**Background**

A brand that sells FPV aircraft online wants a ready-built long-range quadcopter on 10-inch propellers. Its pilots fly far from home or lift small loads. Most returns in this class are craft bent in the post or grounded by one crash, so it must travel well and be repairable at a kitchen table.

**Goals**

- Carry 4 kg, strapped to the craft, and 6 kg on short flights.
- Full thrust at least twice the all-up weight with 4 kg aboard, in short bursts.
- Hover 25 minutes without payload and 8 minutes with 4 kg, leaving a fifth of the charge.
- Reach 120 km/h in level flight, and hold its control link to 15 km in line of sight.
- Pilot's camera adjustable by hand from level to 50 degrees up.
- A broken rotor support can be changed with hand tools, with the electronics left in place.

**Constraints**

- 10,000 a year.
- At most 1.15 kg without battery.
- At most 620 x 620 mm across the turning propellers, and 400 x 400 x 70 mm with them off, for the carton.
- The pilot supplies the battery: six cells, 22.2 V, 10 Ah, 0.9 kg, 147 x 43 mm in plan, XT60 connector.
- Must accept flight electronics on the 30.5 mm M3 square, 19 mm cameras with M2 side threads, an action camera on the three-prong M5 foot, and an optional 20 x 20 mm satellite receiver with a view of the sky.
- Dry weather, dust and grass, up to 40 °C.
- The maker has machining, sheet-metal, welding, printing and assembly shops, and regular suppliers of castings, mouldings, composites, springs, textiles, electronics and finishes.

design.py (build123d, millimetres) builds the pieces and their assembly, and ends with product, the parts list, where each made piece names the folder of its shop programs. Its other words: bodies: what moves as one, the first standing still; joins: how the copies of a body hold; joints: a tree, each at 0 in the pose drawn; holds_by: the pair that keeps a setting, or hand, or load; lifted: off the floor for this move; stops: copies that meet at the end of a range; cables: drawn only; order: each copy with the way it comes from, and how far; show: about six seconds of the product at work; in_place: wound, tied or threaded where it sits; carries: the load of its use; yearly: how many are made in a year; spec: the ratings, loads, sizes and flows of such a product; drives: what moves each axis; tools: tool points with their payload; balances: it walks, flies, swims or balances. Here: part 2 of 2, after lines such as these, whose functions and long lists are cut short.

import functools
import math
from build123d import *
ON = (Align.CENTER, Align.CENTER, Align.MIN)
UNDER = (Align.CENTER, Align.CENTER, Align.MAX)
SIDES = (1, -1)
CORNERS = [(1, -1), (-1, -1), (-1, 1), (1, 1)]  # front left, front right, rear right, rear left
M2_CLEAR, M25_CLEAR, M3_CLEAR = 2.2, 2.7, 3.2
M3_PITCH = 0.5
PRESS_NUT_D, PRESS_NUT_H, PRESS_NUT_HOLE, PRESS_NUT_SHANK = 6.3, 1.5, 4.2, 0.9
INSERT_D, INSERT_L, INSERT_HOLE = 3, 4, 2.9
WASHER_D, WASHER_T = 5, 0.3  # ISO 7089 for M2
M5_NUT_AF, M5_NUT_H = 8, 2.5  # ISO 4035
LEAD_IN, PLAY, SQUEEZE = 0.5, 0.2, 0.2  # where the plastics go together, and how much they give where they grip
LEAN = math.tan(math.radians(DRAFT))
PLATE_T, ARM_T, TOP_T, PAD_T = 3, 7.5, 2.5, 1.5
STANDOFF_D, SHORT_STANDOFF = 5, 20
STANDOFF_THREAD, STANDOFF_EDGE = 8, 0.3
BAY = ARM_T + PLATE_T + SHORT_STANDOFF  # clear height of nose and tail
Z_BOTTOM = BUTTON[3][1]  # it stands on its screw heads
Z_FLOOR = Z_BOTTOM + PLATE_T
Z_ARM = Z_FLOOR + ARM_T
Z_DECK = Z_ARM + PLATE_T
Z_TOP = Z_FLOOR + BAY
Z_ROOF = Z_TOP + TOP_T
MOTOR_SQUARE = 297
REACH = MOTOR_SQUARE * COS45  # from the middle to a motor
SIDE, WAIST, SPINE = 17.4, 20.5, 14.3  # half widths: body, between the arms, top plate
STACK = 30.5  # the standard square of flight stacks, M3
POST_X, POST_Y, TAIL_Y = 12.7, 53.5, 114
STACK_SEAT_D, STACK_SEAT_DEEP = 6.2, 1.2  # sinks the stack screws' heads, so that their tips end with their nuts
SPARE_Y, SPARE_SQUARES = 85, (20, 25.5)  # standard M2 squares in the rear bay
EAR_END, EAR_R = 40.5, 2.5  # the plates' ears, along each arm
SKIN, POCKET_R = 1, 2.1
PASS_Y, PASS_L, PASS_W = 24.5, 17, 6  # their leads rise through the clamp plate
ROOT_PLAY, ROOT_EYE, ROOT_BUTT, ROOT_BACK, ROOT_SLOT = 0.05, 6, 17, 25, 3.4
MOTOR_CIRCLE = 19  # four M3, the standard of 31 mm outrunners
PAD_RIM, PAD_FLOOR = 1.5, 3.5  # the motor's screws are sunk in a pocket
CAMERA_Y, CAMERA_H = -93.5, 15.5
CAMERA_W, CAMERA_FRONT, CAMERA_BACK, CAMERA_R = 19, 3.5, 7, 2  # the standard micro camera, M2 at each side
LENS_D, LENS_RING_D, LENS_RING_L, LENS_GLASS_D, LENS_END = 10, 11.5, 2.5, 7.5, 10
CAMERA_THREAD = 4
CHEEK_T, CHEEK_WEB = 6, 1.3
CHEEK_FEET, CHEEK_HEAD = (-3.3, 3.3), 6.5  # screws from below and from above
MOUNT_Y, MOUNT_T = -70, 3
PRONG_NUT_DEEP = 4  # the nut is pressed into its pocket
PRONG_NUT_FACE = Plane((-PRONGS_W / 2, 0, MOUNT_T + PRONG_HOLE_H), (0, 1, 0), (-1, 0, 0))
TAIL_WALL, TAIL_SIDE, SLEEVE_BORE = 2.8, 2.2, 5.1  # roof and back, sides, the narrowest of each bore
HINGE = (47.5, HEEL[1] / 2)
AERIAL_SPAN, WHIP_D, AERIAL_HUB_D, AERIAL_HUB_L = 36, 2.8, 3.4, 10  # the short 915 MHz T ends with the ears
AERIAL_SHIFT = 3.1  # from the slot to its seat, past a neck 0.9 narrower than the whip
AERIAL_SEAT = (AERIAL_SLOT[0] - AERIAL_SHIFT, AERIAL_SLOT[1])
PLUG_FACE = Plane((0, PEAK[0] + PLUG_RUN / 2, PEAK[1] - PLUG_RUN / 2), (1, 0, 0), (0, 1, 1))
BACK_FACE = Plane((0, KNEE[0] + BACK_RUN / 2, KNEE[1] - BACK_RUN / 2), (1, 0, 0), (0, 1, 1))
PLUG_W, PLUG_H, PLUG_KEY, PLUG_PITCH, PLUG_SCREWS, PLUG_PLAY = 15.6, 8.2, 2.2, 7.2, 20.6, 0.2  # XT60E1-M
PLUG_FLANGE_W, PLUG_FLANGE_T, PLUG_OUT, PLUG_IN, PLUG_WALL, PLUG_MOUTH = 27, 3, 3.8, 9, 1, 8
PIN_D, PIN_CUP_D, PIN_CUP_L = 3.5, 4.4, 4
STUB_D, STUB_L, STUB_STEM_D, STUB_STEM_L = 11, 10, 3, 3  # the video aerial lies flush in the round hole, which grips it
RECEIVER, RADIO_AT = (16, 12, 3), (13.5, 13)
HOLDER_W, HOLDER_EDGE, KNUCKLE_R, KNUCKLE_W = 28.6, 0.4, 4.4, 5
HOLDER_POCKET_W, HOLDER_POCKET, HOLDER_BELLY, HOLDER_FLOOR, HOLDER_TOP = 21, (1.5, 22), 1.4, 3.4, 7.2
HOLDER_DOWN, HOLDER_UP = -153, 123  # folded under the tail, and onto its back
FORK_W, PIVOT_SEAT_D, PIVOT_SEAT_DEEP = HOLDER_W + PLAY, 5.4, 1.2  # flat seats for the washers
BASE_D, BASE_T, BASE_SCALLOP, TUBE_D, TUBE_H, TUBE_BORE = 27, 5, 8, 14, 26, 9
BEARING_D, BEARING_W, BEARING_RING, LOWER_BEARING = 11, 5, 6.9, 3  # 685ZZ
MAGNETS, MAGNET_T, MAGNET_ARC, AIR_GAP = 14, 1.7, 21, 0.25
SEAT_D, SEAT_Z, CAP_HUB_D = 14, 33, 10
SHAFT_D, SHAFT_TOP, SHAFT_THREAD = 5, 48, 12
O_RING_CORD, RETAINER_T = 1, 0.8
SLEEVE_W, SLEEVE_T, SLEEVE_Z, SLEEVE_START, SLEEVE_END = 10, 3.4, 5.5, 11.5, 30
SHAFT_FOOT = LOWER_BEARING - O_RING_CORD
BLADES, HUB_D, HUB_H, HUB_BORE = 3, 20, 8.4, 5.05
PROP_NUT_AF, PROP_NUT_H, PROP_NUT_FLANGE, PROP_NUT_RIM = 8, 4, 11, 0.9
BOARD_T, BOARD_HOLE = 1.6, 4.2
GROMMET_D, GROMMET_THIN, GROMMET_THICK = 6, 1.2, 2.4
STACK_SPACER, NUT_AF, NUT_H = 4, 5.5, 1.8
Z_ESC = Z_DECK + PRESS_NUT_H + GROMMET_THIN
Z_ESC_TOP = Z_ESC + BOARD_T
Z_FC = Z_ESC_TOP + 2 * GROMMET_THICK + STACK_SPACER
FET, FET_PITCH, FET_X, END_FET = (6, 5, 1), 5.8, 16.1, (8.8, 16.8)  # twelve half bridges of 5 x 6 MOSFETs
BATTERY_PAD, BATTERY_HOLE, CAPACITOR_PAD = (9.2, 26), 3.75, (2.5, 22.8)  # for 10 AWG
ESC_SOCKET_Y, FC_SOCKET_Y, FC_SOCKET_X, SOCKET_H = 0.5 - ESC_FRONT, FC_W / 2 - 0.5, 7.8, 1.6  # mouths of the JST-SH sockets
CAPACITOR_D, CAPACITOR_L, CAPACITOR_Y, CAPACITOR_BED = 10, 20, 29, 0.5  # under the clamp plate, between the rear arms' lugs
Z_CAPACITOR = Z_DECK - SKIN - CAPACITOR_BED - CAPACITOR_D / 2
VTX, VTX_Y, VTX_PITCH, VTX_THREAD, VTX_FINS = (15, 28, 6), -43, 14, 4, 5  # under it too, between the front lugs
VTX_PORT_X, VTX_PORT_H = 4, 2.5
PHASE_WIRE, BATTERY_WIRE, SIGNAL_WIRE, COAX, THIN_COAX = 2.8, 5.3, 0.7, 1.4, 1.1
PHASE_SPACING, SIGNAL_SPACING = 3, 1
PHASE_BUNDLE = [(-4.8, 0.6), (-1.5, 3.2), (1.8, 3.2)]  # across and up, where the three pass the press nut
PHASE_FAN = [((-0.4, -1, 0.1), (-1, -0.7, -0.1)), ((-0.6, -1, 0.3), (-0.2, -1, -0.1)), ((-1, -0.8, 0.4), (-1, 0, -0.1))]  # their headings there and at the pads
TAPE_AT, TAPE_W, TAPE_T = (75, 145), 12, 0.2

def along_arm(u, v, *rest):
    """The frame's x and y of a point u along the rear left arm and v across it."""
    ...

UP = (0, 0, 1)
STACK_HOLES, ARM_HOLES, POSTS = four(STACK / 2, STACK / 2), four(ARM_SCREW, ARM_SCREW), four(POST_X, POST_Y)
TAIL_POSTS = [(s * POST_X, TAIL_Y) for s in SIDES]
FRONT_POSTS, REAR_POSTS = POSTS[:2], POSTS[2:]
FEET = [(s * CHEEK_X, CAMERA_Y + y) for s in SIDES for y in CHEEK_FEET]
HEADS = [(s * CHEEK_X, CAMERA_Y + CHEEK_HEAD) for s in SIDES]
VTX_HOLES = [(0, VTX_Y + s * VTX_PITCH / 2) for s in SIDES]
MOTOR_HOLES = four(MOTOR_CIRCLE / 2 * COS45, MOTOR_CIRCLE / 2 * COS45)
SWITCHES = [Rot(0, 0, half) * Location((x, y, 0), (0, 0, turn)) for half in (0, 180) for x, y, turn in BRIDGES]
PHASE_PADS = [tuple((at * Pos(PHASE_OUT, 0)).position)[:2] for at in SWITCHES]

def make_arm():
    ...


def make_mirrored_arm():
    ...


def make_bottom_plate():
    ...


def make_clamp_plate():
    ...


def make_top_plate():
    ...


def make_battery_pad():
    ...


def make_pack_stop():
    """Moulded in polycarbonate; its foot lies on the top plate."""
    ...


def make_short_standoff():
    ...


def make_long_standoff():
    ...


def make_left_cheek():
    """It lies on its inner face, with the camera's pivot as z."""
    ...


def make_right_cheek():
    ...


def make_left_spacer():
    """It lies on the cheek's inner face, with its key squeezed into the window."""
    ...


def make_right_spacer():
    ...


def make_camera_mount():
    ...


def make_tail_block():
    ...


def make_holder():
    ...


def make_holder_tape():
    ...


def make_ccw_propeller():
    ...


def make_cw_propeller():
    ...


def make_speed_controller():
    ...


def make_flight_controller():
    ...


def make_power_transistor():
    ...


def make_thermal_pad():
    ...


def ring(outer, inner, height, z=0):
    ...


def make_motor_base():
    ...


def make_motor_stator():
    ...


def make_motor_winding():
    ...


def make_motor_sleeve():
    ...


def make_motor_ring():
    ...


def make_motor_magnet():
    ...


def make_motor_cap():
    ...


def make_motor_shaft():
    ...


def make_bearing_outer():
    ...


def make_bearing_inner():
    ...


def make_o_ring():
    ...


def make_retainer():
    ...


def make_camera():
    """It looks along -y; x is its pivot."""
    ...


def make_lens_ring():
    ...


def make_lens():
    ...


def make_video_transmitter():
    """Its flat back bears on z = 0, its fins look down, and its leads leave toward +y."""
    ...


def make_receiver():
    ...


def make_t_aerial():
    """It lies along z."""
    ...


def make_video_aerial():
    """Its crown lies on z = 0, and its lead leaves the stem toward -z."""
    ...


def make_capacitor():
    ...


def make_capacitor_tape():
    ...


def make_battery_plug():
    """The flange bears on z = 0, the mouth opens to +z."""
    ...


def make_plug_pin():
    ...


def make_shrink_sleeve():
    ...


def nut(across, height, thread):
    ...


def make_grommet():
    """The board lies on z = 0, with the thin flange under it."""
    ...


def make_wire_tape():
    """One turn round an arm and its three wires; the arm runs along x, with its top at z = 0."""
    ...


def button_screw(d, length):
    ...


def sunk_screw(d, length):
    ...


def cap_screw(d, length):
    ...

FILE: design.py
def make_press_nut():
    with BuildPart() as part:
        Cylinder(PRESS_NUT_D / 2, PRESS_NUT_H, align=ON)
        Cylinder(PRESS_NUT_HOLE / 2, PRESS_NUT_SHANK, align=UNDER)
        Hole(3 / 2)
    return part.part


def make_propeller_nut():
    with BuildPart() as part:
        add(nut(PROP_NUT_AF, PROP_NUT_H, SHAFT_D))
        Cylinder(PROP_NUT_FLANGE / 2, PROP_NUT_RIM, align=ON)
        with Locations((0, 0, PROP_NUT_RIM)):
            Cone(PROP_NUT_FLANGE / 2, PROP_NUT_AF / 2, 0.7, align=ON)
        Hole(SHAFT_D / 2)
    return part.part


# Places

def down(x, y, z):
    return Location((x, y, z), (180, 0, 0))


def sideways(side, x, y, z):
    return Location((side * x, y, z), (0, side * 90, 0))


HEADINGS = [math.degrees(math.atan2(b, a)) for a, b in CORNERS]
ARMS = [Rot(0, 0, turn) * Pos(0, 0, Z_FLOOR) for turn in HEADINGS]
MOTORS = [Rot(0, 0, turn) * Pos(REACH, 0, Z_ARM) for turn in HEADINGS]
ROTORS = [Location((a * MOTOR_SQUARE / 2, b * MOTOR_SQUARE / 2, Z_ARM), (0, 0, 90 - 90 * a)) for a, b in CORNERS]
BEARINGS = [Pos(0, 0, LOWER_BEARING), Pos(0, 0, TUBE_H - BEARING_W)]
CAMERA = Pos(0, CAMERA_Y, Z_FLOOR + CAMERA_H)
CHEEKS = [CAMERA * Pos(s * (SIDE - CHEEK_T), 0, 0) * Plane.YZ.location for s in SIDES]
PIVOTS = [CAMERA * sideways(s, SIDE - CHEEK_T + CHEEK_WEB, 0, 0) for s in SIDES]
LENS = CAMERA * Plane.XZ.offset(LENS_END - LENS_RING_L).location
TAIL = Pos(0, TAIL_Y, Z_FLOOR)
PLUG = TAIL * PLUG_FACE.offset(-TAIL_WALL).location
STUB = TAIL * BACK_FACE.location
RADIO = TAIL * Plane((SIDE - TAIL_SIDE - RADIO_AT[1] * LEAN, *RADIO_AT), (0, 1, 0), (-1, 0, -LEAN)).location
AERIAL = TAIL * sideways(1, 0, *AERIAL_SEAT)
HOLDER = TAIL * Pos(0, *HINGE)
HOLDER_PIVOTS = [HOLDER * sideways(s, SIDE - PIVOT_SEAT_DEEP, 0, 0) for s in SIDES]
MOUNT = Pos(0, MOUNT_Y, Z_ROOF)

if __name__ == "__main__":
    arm, mirrored_arm, short_standoff, long_standoff, press_nut = make_arm(), make_mirrored_arm(), make_short_standoff(), make_long_standoff(), make_press_nut()
    base, stator, winding, sleeve = make_motor_base(), make_motor_stator(), make_motor_winding(), make_motor_sleeve()
    flux_ring, magnet, cap, shaft = make_motor_ring(), make_motor_magnet(), make_motor_cap(), make_motor_shaft()
    outer, inner, o_ring, retainer = make_bearing_outer(), make_bearing_inner(), make_o_ring(), make_retainer()
    cw, ccw, propeller_nut = make_cw_propeller(), make_ccw_propeller(), make_propeller_nut()
    grommet, stack_spacer, stack_nut = make_grommet(), ring(GROMMET_D, M3_CLEAR, STACK_SPACER), nut(NUT_AF, NUT_H, 3)
    pin, tape, insert, washer = make_plug_pin(), make_wire_tape(), ring(INSERT_D, 2, INSERT_L, -INSERT_L), ring(WASHER_D, M2_CLEAR, WASHER_T)
    m3 = {length: button_screw(3, length) for length in (6, 8, 10, 16, 20, 30)}
    roof_screw, m2_screw, plug_screw, transistor = sunk_screw(3, 8), cap_screw(2, 6), button_screw(2.5, 6), make_power_transistor()
    thermal_pad, shrink = make_thermal_pad(), make_shrink_sleeve()
    assembly = Compound(children=[
        Pos(0, 0, Z_BOTTOM) * make_bottom_plate(),  # Bottom plate-1
        *[at * arm for at in ARMS[1::2]],  # Arm
        *[at * mirrored_arm for at in ARMS[0::2]],  # Mirrored arm
        Pos(0, 0, Z_ARM) * make_clamp_plate(),  # Clamp plate-1
        Pos(0, 0, Z_TOP) * make_top_plate(),  # Top plate-1
        Pos(0, 0, Z_ROOF) * make_battery_pad(),  # Battery pad-1
        Pos(0, 0, Z_ROOF) * make_pack_stop(),  # Pack stop-1
        *[Pos(x, y, Z_DECK) * short_standoff for x, y in POSTS],  # Short standoff
        *[Pos(x, y, Z_FLOOR) * long_standoff for x, y in TAIL_POSTS],  # Long standoff
        *[Pos(x, y, Z_DECK) * press_nut for x, y in ARM_HOLES + STACK_HOLES],  # Press nut
        *[down(x, y, Z_BOTTOM) * m3[16] for x, y in ARM_HOLES],  # Arm screw
        *[down(x, y, Z_BOTTOM) * m3[20] for x, y in POSTS],  # Lug screw
        *[down(x, y, Z_BOTTOM + STACK_SEAT_DEEP) * m3[30] for x, y in STACK_HOLES],  # Stack screw
        *[down(x, y, Z_BOTTOM) * m3[8] for x, y in TAIL_POSTS + FEET],  # Floor screw
        *[Pos(x, y, Z_ROOF) * roof_screw for x, y in REAR_POSTS],  # Roof screw
        *[Pos(x, y, Z_ROOF + MOUNT_T) * m3[10] for x, y in HEADS + FRONT_POSTS + TAIL_POSTS],  # Mount screw
        MOUNT * make_camera_mount(),  # Camera mount-1
        MOUNT * PRONG_NUT_FACE.offset(-PRONG_NUT_DEEP).location * nut(M5_NUT_AF, M5_NUT_H, 5),  # Mount nut-1
        CHEEKS[0] * make_left_cheek(),  # Left cheek-1
        CHEEKS[1] * make_right_cheek(),  # Right cheek-1
        CHEEKS[0] * make_left_spacer(),  # Left spacer-1
        CHEEKS[1] * make_right_spacer(),  # Right spacer-1
        CAMERA * make_camera(),  # Camera-1
        LENS * make_lens_ring(),  # Lens ring-1
        LENS * make_lens(),  # Lens-1
        *[at * washer for at in PIVOTS + HOLDER_PIVOTS],  # Pivot washer
        *[at * Pos(0, 0, WASHER_T) * m2_screw for at in PIVOTS],  # Camera screw
        TAIL * make_tail_block(),  # Tail block-1
        PLUG * make_battery_plug(),  # Battery plug-1
        *[PLUG * Pos(s * PLUG_PITCH / 2, 0, 0) * pin for s in SIDES],  # Plug pin
        *[PLUG * down(s * PLUG_PITCH / 2, 0, -PLUG_IN) * shrink for s in SIDES],  # Shrink sleeve
        *[PLUG * Pos(s * PLUG_SCREWS / 2, 0, TAIL_WALL) * plug_screw for s in SIDES],  # Plug screw
        STUB * make_video_aerial(),  # Video aerial-1
        RADIO * make_receiver(),  # Receiver-1
        AERIAL * make_t_aerial(),  # T aerial-1
        HOLDER * make_holder(),  # Holder-1
        HOLDER * Pos(0, HOLDER_POCKET[1] - PLAY, HOLDER_FLOOR) * make_holder_tape(),  # Holder tape-1
        *[HOLDER * sideways(s, HOLDER_W / 2, 0, 0) * insert for s in SIDES],  # Insert
        *[at * Pos(0, 0, WASHER_T) * m2_screw for at in HOLDER_PIVOTS],  # Holder screw
        Pos(0, 0, Z_ESC) * make_speed_controller(),  # Speed controller-1
        *[Pos(0, 0, Z_ESC - FET[2]) * at * transistor for at in SWITCHES],  # Power transistor
        *[Location((0, 0, Z_DECK), (0, 0, half)) * thermal_pad for half in (0, 180)],  # Thermal pad
        Pos(0, 0, Z_FC) * make_flight_controller(),  # Flight controller-1
        *[Pos(x, y, Z_ESC) * grommet for x, y in STACK_HOLES],  # Grommet
        *[down(x, y, Z_FC + BOARD_T) * grommet for x, y in STACK_HOLES],  # Grommet
        *[Pos(x, y, Z_ESC_TOP + GROMMET_THICK) * stack_spacer for x, y in STACK_HOLES],  # Stack spacer
        *[Pos(x, y, Z_FC + BOARD_T + GROMMET_THIN) * stack_nut for x, y in STACK_HOLES],  # Stack nut
        down(0, CAPACITOR_Y + CAPACITOR_L / 2, Z_DECK - SKIN) * make_capacitor_tape(),  # Capacitor tape-1
        Location((0, CAPACITOR_Y, Z_CAPACITOR), (-90, 0, 0)) * make_capacitor(),  # Capacitor-1
        Pos(0, VTX_Y, Z_ARM) * make_video_transmitter(),  # Video transmitter-1
        *[Pos(x, y, Z_DECK) * m2_screw for x, y in VTX_HOLES],  # Transmitter screw
        *[at * base for at in MOTORS],  # Motor base
        *[at * stator for at in MOTORS],  # Motor stator
        *[at * winding for at in MOTORS],  # Motor winding
        *[at * sleeve for at in MOTORS],  # Motor lead sleeve
        *[at * seat * outer for at in MOTORS for seat in BEARINGS],  # Motor bearing outer ring
        *[at * seat * inner for at in ROTORS for seat in BEARINGS],  # Motor bearing inner ring
        *[at * shaft for at in ROTORS],  # Motor shaft
        *[at * cap for at in ROTORS],  # Motor bell cap
        *[at * flux_ring for at in ROTORS],  # Motor bell ring
        *[at * Rot(0, 0, k * 360 / MAGNETS) * magnet for at in ROTORS for k in range(MAGNETS)],  # Motor magnet
        *[at * Pos(0, 0, SHAFT_FOOT + O_RING_CORD / 2) * o_ring for at in ROTORS],  # Motor O-ring
        *[at * Pos(0, 0, SHAFT_FOOT - RETAINER_T) * retainer for at in ROTORS],  # Motor washer
        *[at * down(0, 0, SHAFT_FOOT - RETAINER_T) * m3[6] for at in ROTORS],  # Motor shaft screw
        *[at * down(x, y, -PAD_FLOOR) * m3[8] for at in MOTORS for x, y in MOTOR_HOLES],  # Motor screw
        *[at * Pos(0, 0, SEAT_Z) * cw for at in ROTORS[0::2]],  # CW propeller
        *[at * Pos(0, 0, SEAT_Z) * ccw for at in ROTORS[1::2]],  # CCW propeller
        *[at * Pos(0, 0, SEAT_Z + HUB_H) * propeller_nut for at in ROTORS],  # Propeller nut
        *[Rot(0, 0, turn) * Pos(u, 0, Z_ARM) * tape for turn in HEADINGS for u in TAPE_AT],  # Wire tape
    ])


# The product

def copies(name, first, last=None):
    return [f"{name}-{k}" for k in range(first, (last or first) + 1)]


def share(name, motor, each=1):
    """The copies of a piece that belong to one motor."""
    return copies(name, motor * each + 1, (motor + 1) * each)


def fixed_parts(m):
    return [c for name in ("Motor base", "Motor stator", "Motor winding", "Motor lead sleeve") for c in share(name, m)] + share("Motor bearing outer ring", m, 2)


def turning_parts(m):
    return ([c for name in ("Motor shaft", "Motor bell cap", "Motor bell ring", "Motor O-ring", "Motor washer", "Motor shaft screw") for c in share(name, m)]
            + share("Motor bearing inner ring", m, 2) + share("Motor magnet", m, MAGNETS))


def thread(d, pitch, start, end, male=False):
    return {"male": male, "d": d, "pitch": pitch, "from": list(start), "to": list(end)}


def made(folder, material, finish, **more):
    return {"folder": folder, "material": material, "finish": finish, **more}


def bought(name, material, finish, grams, *threads):
    return {"bought": name, "material": material, "finish": finish, "grams": grams, **({"threads": list(threads)} if threads else {})}


def black(name):
    return {"bought": name, "finish": "blackened steel"}


def put(names, way=UP, travel=40, **more):
    return {"put": [names] if isinstance(names, str) else names, "from": list(way), "travel": travel, **more}


def cable(d, *points, finish="black rubber"):
    """points: (place, direction) on the frame, or (body, place, direction)."""
    return {"d": d, "finish": finish, "through": [[p[0] if len(p) == 3 else "frame", list(p[-2]), list(Vector(p[-1]).normalized())] for p in points]}


def lead(cores, *points, last_across=(1, 0, 0)):
    """Signal wires side by side along x; at the far end they may lie another way."""
    across = [Vector(1, 0, 0)] * (len(points) - 1) + [Vector(last_across)]
    return [cable(SIGNAL_WIRE, *[(*p[:-2], Vector(p[-2]) + way * (k - (cores - 1) / 2) * SIGNAL_SPACING, p[-1]) for p, way in zip(points, across)]) for k in range(cores)]


def phase_wire(a, b, k):
    """From the sleeve along the arm, over the ear and past the press nut, to its pad."""
    v, lie = (k - 1) * PHASE_SPACING, PHASE_WIRE / 2 + 0.05
    (aside, lift), (passing, ending) = PHASE_BUNDLE[k], PHASE_FAN[k]
    way = [(along_arm(REACH - SLEEVE_END, v, Z_ARM + SLEEVE_Z), (-1, -1, 0)), (along_arm(REACH - SLEEVE_END - 16, v, Z_ARM + lie), (-1, -1, 0)),
           (along_arm(TAPE_AT[0] - TAPE_W / 2, v, Z_ARM + lie), (-1, -1, 0)), (along_arm(EAR_END + 5, (v + aside) / 2, Z_DECK + lie + lift / 3), (-1, -1, 0.3)),
           (along_arm(EAR_END - 5.5, aside, Z_DECK + lie + lift), passing), ((*PHASE_PADS[3 + k], Z_ESC_TOP + lie), ending)]
    return cable(PHASE_WIRE, *[((a * x, b * y, z), (a * i, b * j, n)) for (x, y, z), (i, j, n) in way])


def battery_lead(s):
    """From its solder cup, low through the rear bay and between the standoffs, to its pad."""
    x, low = s * PLUG_PITCH / 2, Z_ESC_TOP + BATTERY_WIRE / 2 + 0.05
    return cable(BATTERY_WIRE, ((PLUG * Pos(x, 0, -PLUG_IN - PIN_CUP_L)).position, (0, -1, -1)), ((x, TAIL_Y - 12, low), AHEAD), ((x, POST_Y + 4, low), AHEAD),
                 ((s * BATTERY_PAD[0], BATTERY_PAD[1], low), AHEAD))


BACK, AHEAD, DOWN = (0, 1, 0), (0, -1, 0), (0, 0, -1)
Z_OVER_FC, Z_UNDER_FC, Z_VTX_PORT, Z_DUCT = Z_FC + BOARD_T + SOCKET_H, Z_FC - SOCKET_H, Z_ARM - VTX_PORT_H, Z_DECK - SKIN - 1
Y_VTX_PORT, X_DUCT = VTX_Y + VTX[1] / 2, -6.5
MOTOR = "brushless outrunner motor 3115, 900 KV, 25.2 V 62 A, shaft 5"
CAMERA_UNIT = "FPV camera 19 mm, 1200 TVL, 165 degrees, 5 V 0.6 W, brass M2 inserts"
PLUG_UNIT = "XT60E1-M panel plug, 60 A, brass M2.5 inserts"  # its bevelled side, toward +x, is minus
ARM_ALLOY, PLATE_ALLOY, ANODISED, POLYURETHANE = "aluminium 7075-T6", "aluminium 6061-T6", "black anodised", "#2c2c2e plastic"
ARM_NAMES = ["Mirrored arm-1", "Arm-1", "Mirrored arm-2", "Arm-2"]
ROTOR_NAMES = ["front left rotor", "front right rotor", "rear right rotor", "rear left rotor"]
PROPELLERS = ["CW propeller-1", "CCW propeller-1", "CW propeller-2", "CCW propeller-2"]
SENSES = [-1, 1, -1, 1]
TRANSISTORS = copies("Power transistor", 1, len(SWITCHES))
LOCKED = [*[(c, f"Motor base-{m + 1}") for m in range(4) for c in share("Motor screw", m, 4)], *zip(copies("Motor shaft screw", 1, 4), copies("Motor shaft", 1, 4)),
          *zip(copies("Arm screw", 1, 4), copies("Press nut", 1, 4)), *zip(copies("Lug screw", 1, 4), copies("Short standoff", 1, 4)),
          *[(c, "Video transmitter-1") for c in copies("Transmitter screw", 1, 2)],
          *zip(copies("Holder screw", 1, 2), copies("Insert", 1, 2)), *[(c, "Camera-1") for c in copies("Camera screw", 1, 2)]]
CHEEK_THREADS = lambda s: [thread(3, M3_PITCH, (x, y, s * CHEEK_T / 2), (x, y - math.copysign(4.5, y), s * CHEEK_T / 2)) for x, y in [(x, -CAMERA_H) for x in CHEEK_FEET] + [(CHEEK_HEAD, BAY - CAMERA_H)]]
POST_THREADS = lambda length: [thread(3, M3_PITCH, (0, 0, 0), (0, 0, STANDOFF_THREAD)), thread(3, M3_PITCH, (0, 0, length), (0, 0, length - STANDOFF_THREAD))]


def fly(*turns, seconds=1, **more):
    return {"move": {**{name: sense * 360 * n for name, sense, n in zip(ROTOR_NAMES, SENSES, turns)}, **more}, "seconds": seconds, "steady": True}


product = {
    "name": "Long-range 10-inch FPV quadcopter",
    "yearly": 10000,
    "pieces": {
        "Bottom plate": made("bottom_plate", PLATE_ALLOY, ANODISED),
        "Arm": made("arm", ARM_ALLOY, ANODISED),
        "Mirrored arm": made("mirrored_arm", ARM_ALLOY, ANODISED),
        "Clamp plate": made("clamp_plate", PLATE_ALLOY, ANODISED),
        "Top plate": made("top_plate", PLATE_ALLOY, ANODISED),
        "Battery pad": made("battery_pad", "rubber CR", "#303032 rubber"),
        "Pack stop": made("pack_stop", "PC", "#2c2c2e plastic"),
        "Short standoff": made("short_standoff", PLATE_ALLOY, ANODISED, threads=POST_THREADS(SHORT_STANDOFF)),
        "Long standoff": made("long_standoff", PLATE_ALLOY, ANODISED, threads=POST_THREADS(BAY)),
        "Left cheek": made("left_cheek", "aluminium 7075-T6", "aluminium", threads=CHEEK_THREADS(1)),
        "Right cheek": made("right_cheek", "aluminium 7075-T6", "aluminium", threads=CHEEK_THREADS(-1)),
        "Left spacer": made("left_spacer", "TPU", POLYURETHANE),
        "Right spacer": made("right_spacer", "TPU", POLYURETHANE),
        "Camera mount": made("camera_mount", "TPU", POLYURETHANE),
        "Tail block": made("tail_block", "TPU", POLYURETHANE),
        "Holder": made("holder", "TPU", POLYURETHANE),
        "CW propeller": made("cw_propeller", "PC", "#5c5c5e plastic"),
        "CCW propeller": made("ccw_propeller", "PC", "#5c5c5e plastic"),
        "Speed controller": made("speed_controller", "FR4", "black plastic"),
        "Flight controller": made("flight_controller", "FR4", "black plastic"),
        "Power transistor": bought("MOSFET CSD18509Q5B, 40 V 100 A, 1.2 milliohms, 5 x 6", "epoxy", "black plastic", 0.1),
        "Thermal pad": bought("thermal gap pad 2 mm, 6 W/mK, insulating, tacky on both faces, die-cut", "silicone", "dark grey rubber", 1.5),
        "Motor base": bought(MOTOR, "aluminium 7075", "black anodised", 10, *[thread(3, M3_PITCH, (x, y, 0), (x, y, BASE_T)) for x, y in MOTOR_HOLES]),
        "Motor stator": bought(MOTOR, "silicon steel", "blackened steel", 35),
        "Motor winding": bought(MOTOR, "enamelled copper", "#26150e paint", 23),
        "Motor lead sleeve": bought(MOTOR, "polyolefin", "black rubber", 1.5),
        "Motor bearing outer ring": bought(MOTOR, "bearing steel", "steel", 1.3),
        "Motor bearing inner ring": bought(MOTOR, "bearing steel", "steel", 0.6),
        "Motor shaft": bought(MOTOR, "steel", "blackened steel", 6.5, thread(5, 0.8, (0, 0, SHAFT_TOP - SHAFT_THREAD), (0, 0, SHAFT_TOP), True), thread(3, M3_PITCH, (0, 0, SHAFT_FOOT), (0, 0, SHAFT_FOOT + 6))),
        "Motor bell cap": bought(MOTOR, "aluminium 7075", "black anodised", 3.5),
        "Motor bell ring": bought(MOTOR, "steel", "#1e1e20 paint", 18),
        "Motor magnet": bought(MOTOR, "neodymium", "nickel", 1.1),
        "Motor O-ring": bought(MOTOR, "rubber NBR", "black rubber", 0.02),
        "Motor washer": bought(MOTOR, "brass", "brass", 0.2),
        "Motor shaft screw": bought(MOTOR, "steel", "blackened steel", 0.5, thread(3, M3_PITCH, (0, 0, 0), (0, 0, -6), True)),
        "Propeller nut": bought("flanged nyloc lock nut M5, low, 8 across flats", "steel", "zinc steel", 1.6, thread(5, 0.8, (0, 0, 0), (0, 0, PROP_NUT_H))),
        "Camera": bought(CAMERA_UNIT, "PC-ABS", "#1c1c1e plastic", 8, *[thread(2, 0.4, (s * CAMERA_W / 2, 0, 0), (s * (CAMERA_W / 2 - CAMERA_THREAD), 0, 0)) for s in SIDES]),
        "Lens ring": bought(CAMERA_UNIT, "aluminium", "dark grey paint", 0.4),
        "Lens": bought(CAMERA_UNIT, "glass", "#6a4a60 plastic", 0.3),
        "Video transmitter": bought("video transmitter 5.8 GHz 1.6 W, 7 to 36 V 7 W, in a finned case 28 x 15 x 6", "aluminium", "black anodised", 6,
                                    *[thread(2, 0.4, (0, s * VTX_PITCH / 2, 0), (0, s * VTX_PITCH / 2, -VTX_THREAD)) for s in SIDES]),
        "Receiver": bought("control receiver 915 MHz, 5 V 0.5 W, self-adhesive", "FR4", "black plastic", 1.2),
        "T aerial": bought("mini T aerial 915 MHz, helically shortened to 36 mm, with coaxial lead and U.FL plug", "ABS", "black rubber", 1),
        "Video aerial": bought("stub aerial 5.8 GHz, circularly polarised, 11 mm, with coaxial lead and U.FL plug", "PC", "#141416 plastic", 2),
        "Battery plug": bought(PLUG_UNIT, "PA6", "light grey plastic", 2.5, *[thread(2.5, 0.45, (s * PLUG_SCREWS / 2, 0, 0), (s * PLUG_SCREWS / 2, 0, -PLUG_FLANGE_T)) for s in SIDES]),
        "Plug pin": bought(PLUG_UNIT, "brass", "brass", 1.2),
        "Shrink sleeve": bought("heat-shrink tube 6.4 mm, 2 to 1", "polyolefin", "black rubber", 0.03),
        "Capacitor": bought("electrolytic capacitor 1000 uF 35 V, low ESR, 10 x 20", "aluminium", "black plastic", 2.6),
        "Capacitor tape": bought("acrylic foam mounting tape", "foam", "dark grey rubber", 0.1),
        "Holder tape": bought("acrylic foam mounting tape 20 x 17, with its liner on", "foam", POLYURETHANE, 0.1),
        "Wire tape": bought("acetate cloth tape 12 mm", "fabric", "#232325 plastic", 0.1),
        "Grommet": bought("stack grommet M3, for a 4.2 hole in a 1.6 board", "silicone", "grey rubber", 0.1),
        "Stack spacer": bought("round spacer M3 x 4, bore 3.2, outside 6, nylon", "PA6", "black plastic", 0.09),
        "Stack nut": bought("nylon hexagon nut M3, thin", "PA6", "light grey plastic", 0.05, thread(3, M3_PITCH, (0, 0, 0), (0, 0, NUT_H))),
        "Press nut": {"bought": "CLINCH M3", "finish": "zinc steel"},
        "Insert": {"bought": "INSERT M2x4"},
        "Pivot washer": black("ISO7089 M2"),  # the screws squeeze the polyurethane under them, and the pilot sets the friction so
        "Arm screw": black("ISO7380 M3x16"),
        "Lug screw": black("ISO7380 M3x20"),
        "Stack screw": black("ISO7380 M3x30"),
        "Floor screw": black("ISO7380 M3x8"),
        "Mount screw": black("ISO7380 M3x10"),
        "Motor screw": black("ISO7380 M3x8"),
        "Plug screw": black("ISO7380 M2.5x6"),
        "Roof screw": black("ISO10642 M3x8"),
        "Holder screw": black("ISO4762 M2x6"),
        "Transmitter screw": black("ISO4762 M2x6"),
        "Mount nut": black("ISO4035 M5"),
        "Camera screw": black("ISO4762 M2x6"),
    },
    "bodies": {
        "frame": ["Bottom plate-1"],
        **{name: turning_parts(m) + [PROPELLERS[m]] + share("Propeller nut", m) for m, name in enumerate(ROTOR_NAMES)},
        "camera": ["Camera-1", "Lens ring-1", "Lens-1", *copies("Camera screw", 1, 2), *copies("Pivot washer", 1, 2)],
        "holder": ["Holder-1", "Holder tape-1", *copies("Insert", 1, 2), *copies("Holder screw", 1, 2), *copies("Pivot washer", 3, 4)],
    },
    "joins": [
        *[[c, "Clamp plate-1", "press"] for c in copies("Press nut", 1, 8)],  # clinched into the plate
        *[[c, "Holder-1", "press"] for c in copies("Insert", 1, 2)],  # knurled and melted in
        *[[f"Shrink sleeve-{k}", f"Plug pin-{k}", "press"] for k in (1, 2)],  # shrunk on
        *[[f"Motor bell cap-{m}", f"Motor shaft-{m}", "press"] for m in range(1, 5)],
        *[[f"{side} spacer-1", f"{side} cheek-1", "press"] for side in ("Left", "Right")],
        *[[*pair, "glue"] for pair in LOCKED],  # a dry patch of thread lock, which a key undoes; the other steel screws have it too
        ["Battery pad-1", "Top plate-1", "glue"],
        ["Mount nut-1", "Camera mount-1", "press"],
        *[[c, "Speed controller-1", "solder"] for c in TRANSISTORS],
        *[[c, "Clamp plate-1", "glue"] for c in copies("Thermal pad", 1, 2)],  # by their own tack
        ["Capacitor tape-1", "Clamp plate-1", "glue"], ["Capacitor-1", "Capacitor tape-1", "glue"],
        ["Receiver-1", "Tail block-1", "glue"], ["Holder tape-1", "Holder-1", "glue"],  # acrylic foam tape, on a primer
        ["T aerial-1", "Tail block-1", "snap"], ["Video aerial-1", "Tail block-1", "press"],
        *[[c, name, "glue"] for m, name in enumerate(ARM_NAMES) for c in share("Wire tape", m, len(TAPE_AT))],
    ],
    "joints": [
        *[{"name": name, "type": "hinge", "on": "frame", "moves": name, "at": list(at.position), "axis": UP} for name, at in zip(ROTOR_NAMES, ROTORS)],
        # The cage gives the camera no stop; pilots set it from level to 60 degrees up
        {"name": "camera tilt", "type": "hinge", "on": "frame", "moves": "camera", "at": list(CAMERA.position), "axis": [-1, 0, 0], "holds_by": ["Left spacer-1", "Camera-1"]},
        {"name": "holder tilt", "type": "hinge", "on": "frame", "moves": "holder", "at": list(HOLDER.position), "axis": [1, 0, 0], "range": [HOLDER_DOWN, HOLDER_UP], "lifted": True,
         "holds_by": ["Pivot washer-3", "Tail block-1"]},
    ],
    "stops": [{"joint": "holder tilt", "at": end, "between": ["Holder-1", met]} for end, met in ((HOLDER_DOWN, "T aerial-1"), (HOLDER_UP, "Tail block-1"))],
    # A rotor gives 34 N at its peak torque and 11,700 rpm: the four lift over twice the craft with pack and rated payload, 5.9 kg. The speed is the free one.
    "drives": [{"joint": name, "by": [f"Motor stator-{m + 1}", f"Motor bell ring-{m + 1}"], "rated": 0.44, "peak": 0.62, "speed": 119880, "brake": False} for m, name in enumerate(ROTOR_NAMES)],
    # The pilot's pack stands on its narrow side and is 147 x 43 in plan at most (10 Ah of 21700 cells, 0.9 kg); a wider one would reach into the rear discs.
    # Strapped against the camera mount it clears the blades by 9.8 mm, and slipped against the pack stop by 9.1 mm
    "tools": [{"on": "Top plate-1", "at": [0, 0, Z_ROOF + PAD_T], "payload_kg": 4}],
    "carries": [{"on": ["Battery pad-1"], "newtons": 75}],  # the greatest payload, 6 kg, and a pack of up to 1.5 kg
    "balances": True,

    # Rails and what they feed
    #   VBAT, 22.2 V (25.2 V full): the pilot's six-cell pack, the XT60, two 10 AWG leads, the shunts, and the speed controller with its capacitor and 33 V clamp; as on such craft, this path has no fuse.
    #     15 A in an empty hover, 53 A with the rated payload, 82 A with the greatest, 205 A at full thrust. From the shunts' signal the flight controller shows amps and mAh,
    #     warns above the plug's 60 A, and takes the throttle back to 90 A after two seconds. Then it eases speed and climb until 60 A is enough,
    #     and it sets the craft down if the first hover shows that the drained pack would have to give more.
    #   Motors, 62 A each at most: one bridge of 40 V, 100 A transistors each, three 16 AWG wires. No brake, no encoder; the bridge senses back EMF, and its firmware keeps the output within 5.4 V of that
    #     (62 A in 87 milliohms), and cuts a stalled motor. The board loses 14 W in a loaded hover and 36 W at the rated torque; through its thermal pads and the frame it sheds 0.4 W/K in still air, and about 1 W/K in flight.
    #   10 V 0.1 A and 3.3 V 0.05 A: regulators on the speed controller, for its gate drivers, processors and current amplifier.
    #   VBAT, 0.5 A behind a 1.5 A fuse: the eight-wire lead to the flight controller (plus, minus twice, current, and four throttle signals that also report speed), and on by a four-wire lead to the video transmitter.
    #   5 V 1 A: step-down converter on the flight controller, for the camera (three wires). 4.5 V, through one diode from there and one from USB: receiver (four wires), the satellite receiver's socket at the rear edge,
    #     and 3.3 V 0.3 A for processor, gyro, barometer and log. The satellite receiver is an option; its lead runs like the receiver's, out between the tail's ears and up through the holder's two holes.
    #   Stop: the transmitter's switch disarms all four bridges through the receiver; pulling the XT60 cuts everything. On a lost link it flies home if it has a satellite receiver, and else sinks level and disarms.
    "cables": [
        *[phase_wire(a, b, k) for a, b in CORNERS for k in range(3)],
        *[battery_lead(s) for s in SIDES],
        *[cable(1.2, ((s * CAPACITOR_PAD[0], CAPACITOR_Y, Z_CAPACITOR), AHEAD), ((s * CAPACITOR_PAD[0], CAPACITOR_PAD[1], Z_DECK - SKIN), UP), ((s * CAPACITOR_PAD[0], CAPACITOR_PAD[1], Z_ESC), UP)) for s in SIDES],  # sleeved
        *lead(8, ((0, ESC_SOCKET_Y, Z_ESC_TOP + SOCKET_H), AHEAD), ((0, ESC_SOCKET_Y - 4.3, Z_FC - 2.5), UP), ((0, -FC_SOCKET_Y, Z_OVER_FC), BACK)),
        *lead(3, ("camera", (0, CAMERA_Y + CAMERA_BACK - 3, Z_FLOOR + CAMERA_H), BACK), ((-1, CAMERA_Y + 17, Z_FLOOR + 5), BACK),  # it hangs slack, for the tilt
              ((-3, -POST_Y - 8, Z_TOP - 4), BACK), ((-FC_SOCKET_X, -FC_SOCKET_Y, Z_UNDER_FC), BACK)),
        *lead(4, ((FC_SOCKET_X, -FC_SOCKET_Y, Z_UNDER_FC), AHEAD), ((FC_SOCKET_X - 1, -PASS_Y - 1.5, Z_ESC_TOP), DOWN), ((VTX_PORT_X + 0.5, -PASS_Y - 1, Z_DECK - SKIN), DOWN),
              ((VTX_PORT_X, Y_VTX_PORT, Z_VTX_PORT), AHEAD), ((VTX_PORT_X, Y_VTX_PORT - 2.5, Z_VTX_PORT), AHEAD)),
        *lead(4, ((FC_SOCKET_X, FC_SOCKET_Y, Z_OVER_FC), BACK), ((FC_SOCKET_X, TAIL_Y - 16, Z_OVER_FC), BACK), ((FC_SOCKET_X - 2.2, TAIL_Y, Z_TOP - 2), (0, 1, -0.1)),
              ((RADIO * Pos(-1, -RECEIVER[1] / 2, RECEIVER[2] / 2)).position, DOWN), last_across=AHEAD),
        cable(COAX, ((-2, Y_VTX_PORT, Z_ARM - 1.5), (0, 1, 0.3)), ((-2, -ROOT_BUTT - 3, Z_DUCT), BACK), ((X_DUCT, 0, Z_DUCT), BACK), ((X_DUCT, CAPACITOR_Y, Z_DUCT), BACK),
              ((X_DUCT, CAPACITOR_Y + CAPACITOR_L, Z_CAPACITOR + 2), (0, 1, -0.2)), ((0, SPARE_Y, Z_FLOOR + COAX), BACK), ((0, TAIL_Y + 10, Z_FLOOR + COAX), BACK),
              ((STUB * Pos(0, 0, -STUB_L - STUB_STEM_L)).position, (0, 1, 1))),
        cable(THIN_COAX, ((RADIO * Pos(RECEIVER[0] / 2, RECEIVER[1] / 4, RECEIVER[2] / 2)).position, (-0.3, 1, -1)), ((6, TAIL_Y + 28, Z_FLOOR + 2.5), (-1, 0.3, -0.1)),
              (AERIAL.position - Vector(0, AERIAL_HUB_D / 2), (-0.3, 1, 0.3))),
    ],
    "order": [
        put("Bottom plate-1"), put(copies("Lug screw", 1, 4), DOWN),  # on a flat jig that carries the arms' ends, these four are the pilots of arms and clamp plate
        *[put(c) for c in ARM_NAMES],
        {"group": "deck", "steps": [put("Clamp plate-1"), put(copies("Press nut", 1, 8)), put("Video transmitter-1", DOWN), put(copies("Transmitter screw", 1, 2))]},  # on thermal paste, with its leads plugged in
        put("@deck"), put(copies("Short standoff", 1, 4)),
        put(copies("Arm screw", 1, 4), DOWN), put(copies("Stack screw", 1, 4), DOWN),
        put(copies("Long standoff", 1, 2)), put(copies("Floor screw", 1, 2), DOWN),
        *[step for m in range(4) for step in (put(fixed_parts(m) + turning_parts(m)), put(share("Motor screw", m, 4), DOWN))],
        {"group": "power stage", "steps": [put("Speed controller-1"), put(TRANSISTORS, DOWN), put(copies("Grommet", 1, 4))]},
        put(copies("Thermal pad", 1, 2)), put("@power stage"), put("Capacitor tape-1", DOWN), put("Capacitor-1", DOWN),  # through the rear hatch
        {"group": "cage", "steps": [put(["Camera-1", "Lens ring-1", "Lens-1"]),
                                    *[put(c, (s, 0, 0)) for s, side, k in ((1, "Left", 1), (-1, "Right", 2)) for c in (f"{side} spacer-1", f"Pivot washer-{k}", f"Camera screw-{k}", f"{side} cheek-1")]]},
        put("@cage"), put(copies("Floor screw", 3, 6), DOWN),
        {"group": "holder", "steps": [put("Holder-1"), put("Insert-1", (1, 0, 0)), put("Insert-2", (-1, 0, 0)), put("Holder tape-1", (0, -1, 0.5), 30)]},
        {"group": "plug", "steps": [put(["Battery plug-1", *copies("Plug pin", 1, 2)]), put(copies("Shrink sleeve", 1, 2), (0, -1, -1))]},
        {"group": "tail", "steps": [
            put("Tail block-1"),
            {"put": ["@plug"], "path": [[0, -2.5, -2.5], [0, 0, -1], [0, -1.5, -1.5], [0, 0, -45]]}, put(copies("Plug screw", 1, 2), (0, 1, 1)),
            put("Video aerial-1", (0, 1, 1)),
            put("Receiver-1", DOWN), {"put": ["T aerial-1"], "path": [[0, AERIAL_SHIFT, 0], [AERIAL_SPAN, 0, 0]]},
            put("@holder"), *[put(c, (s, 0, 0)) for s, k in zip(SIDES, (1, 2)) for c in (f"Pivot washer-{k + 2}", f"Holder screw-{k}")]]},
        put("@tail"),  # battery leads and phases are soldered now, while all their pads lie open from above
        put(copies("Stack spacer", 1, 4)),
        {"group": "control stage", "steps": [put("Flight controller-1"), put(copies("Grommet", 5, 8), DOWN)]},
        put("@control stage"), put(copies("Stack nut", 1, 4)),
        {"group": "mount", "steps": [put("Camera mount-1"), put("Mount nut-1", (-1, 0, 0))]},
        put("Top plate-1"), put(copies("Roof screw", 1, 2)), put("@mount"), put("Pack stop-1"), put(copies("Mount screw", 1, 6)), put("Battery pad-1"),
        {"put": copies("Wire tape", 1, 4 * len(TAPE_AT)), "in_place": "wound"},
        put(PROPELLERS), put(copies("Propeller nut", 1, 4)),
    ],
    "show": [
        {"move": {"camera tilt": 45, "holder tilt": -25}, "seconds": 1},
        fly(1, 1, 1, 1), fly(4, 4, 4, 4), fly(6, 6, 8, 8), fly(10, 8, 12, 10), fly(12, 12, 14, 14),
    ],
    "spec": {
        "size": [551, None, 61],
        "mates": [["Arm-1", f"PCD {MOTOR_CIRCLE}"], ["Clamp plate-1", f"holes {STACK}"]],
        "grams": 920,
        "volts": 22.2,
        "loads": [{"on": "Arm-1", "newtons": 40, "way": UP, "at": list(MOTORS[1].position)}],
    },
}
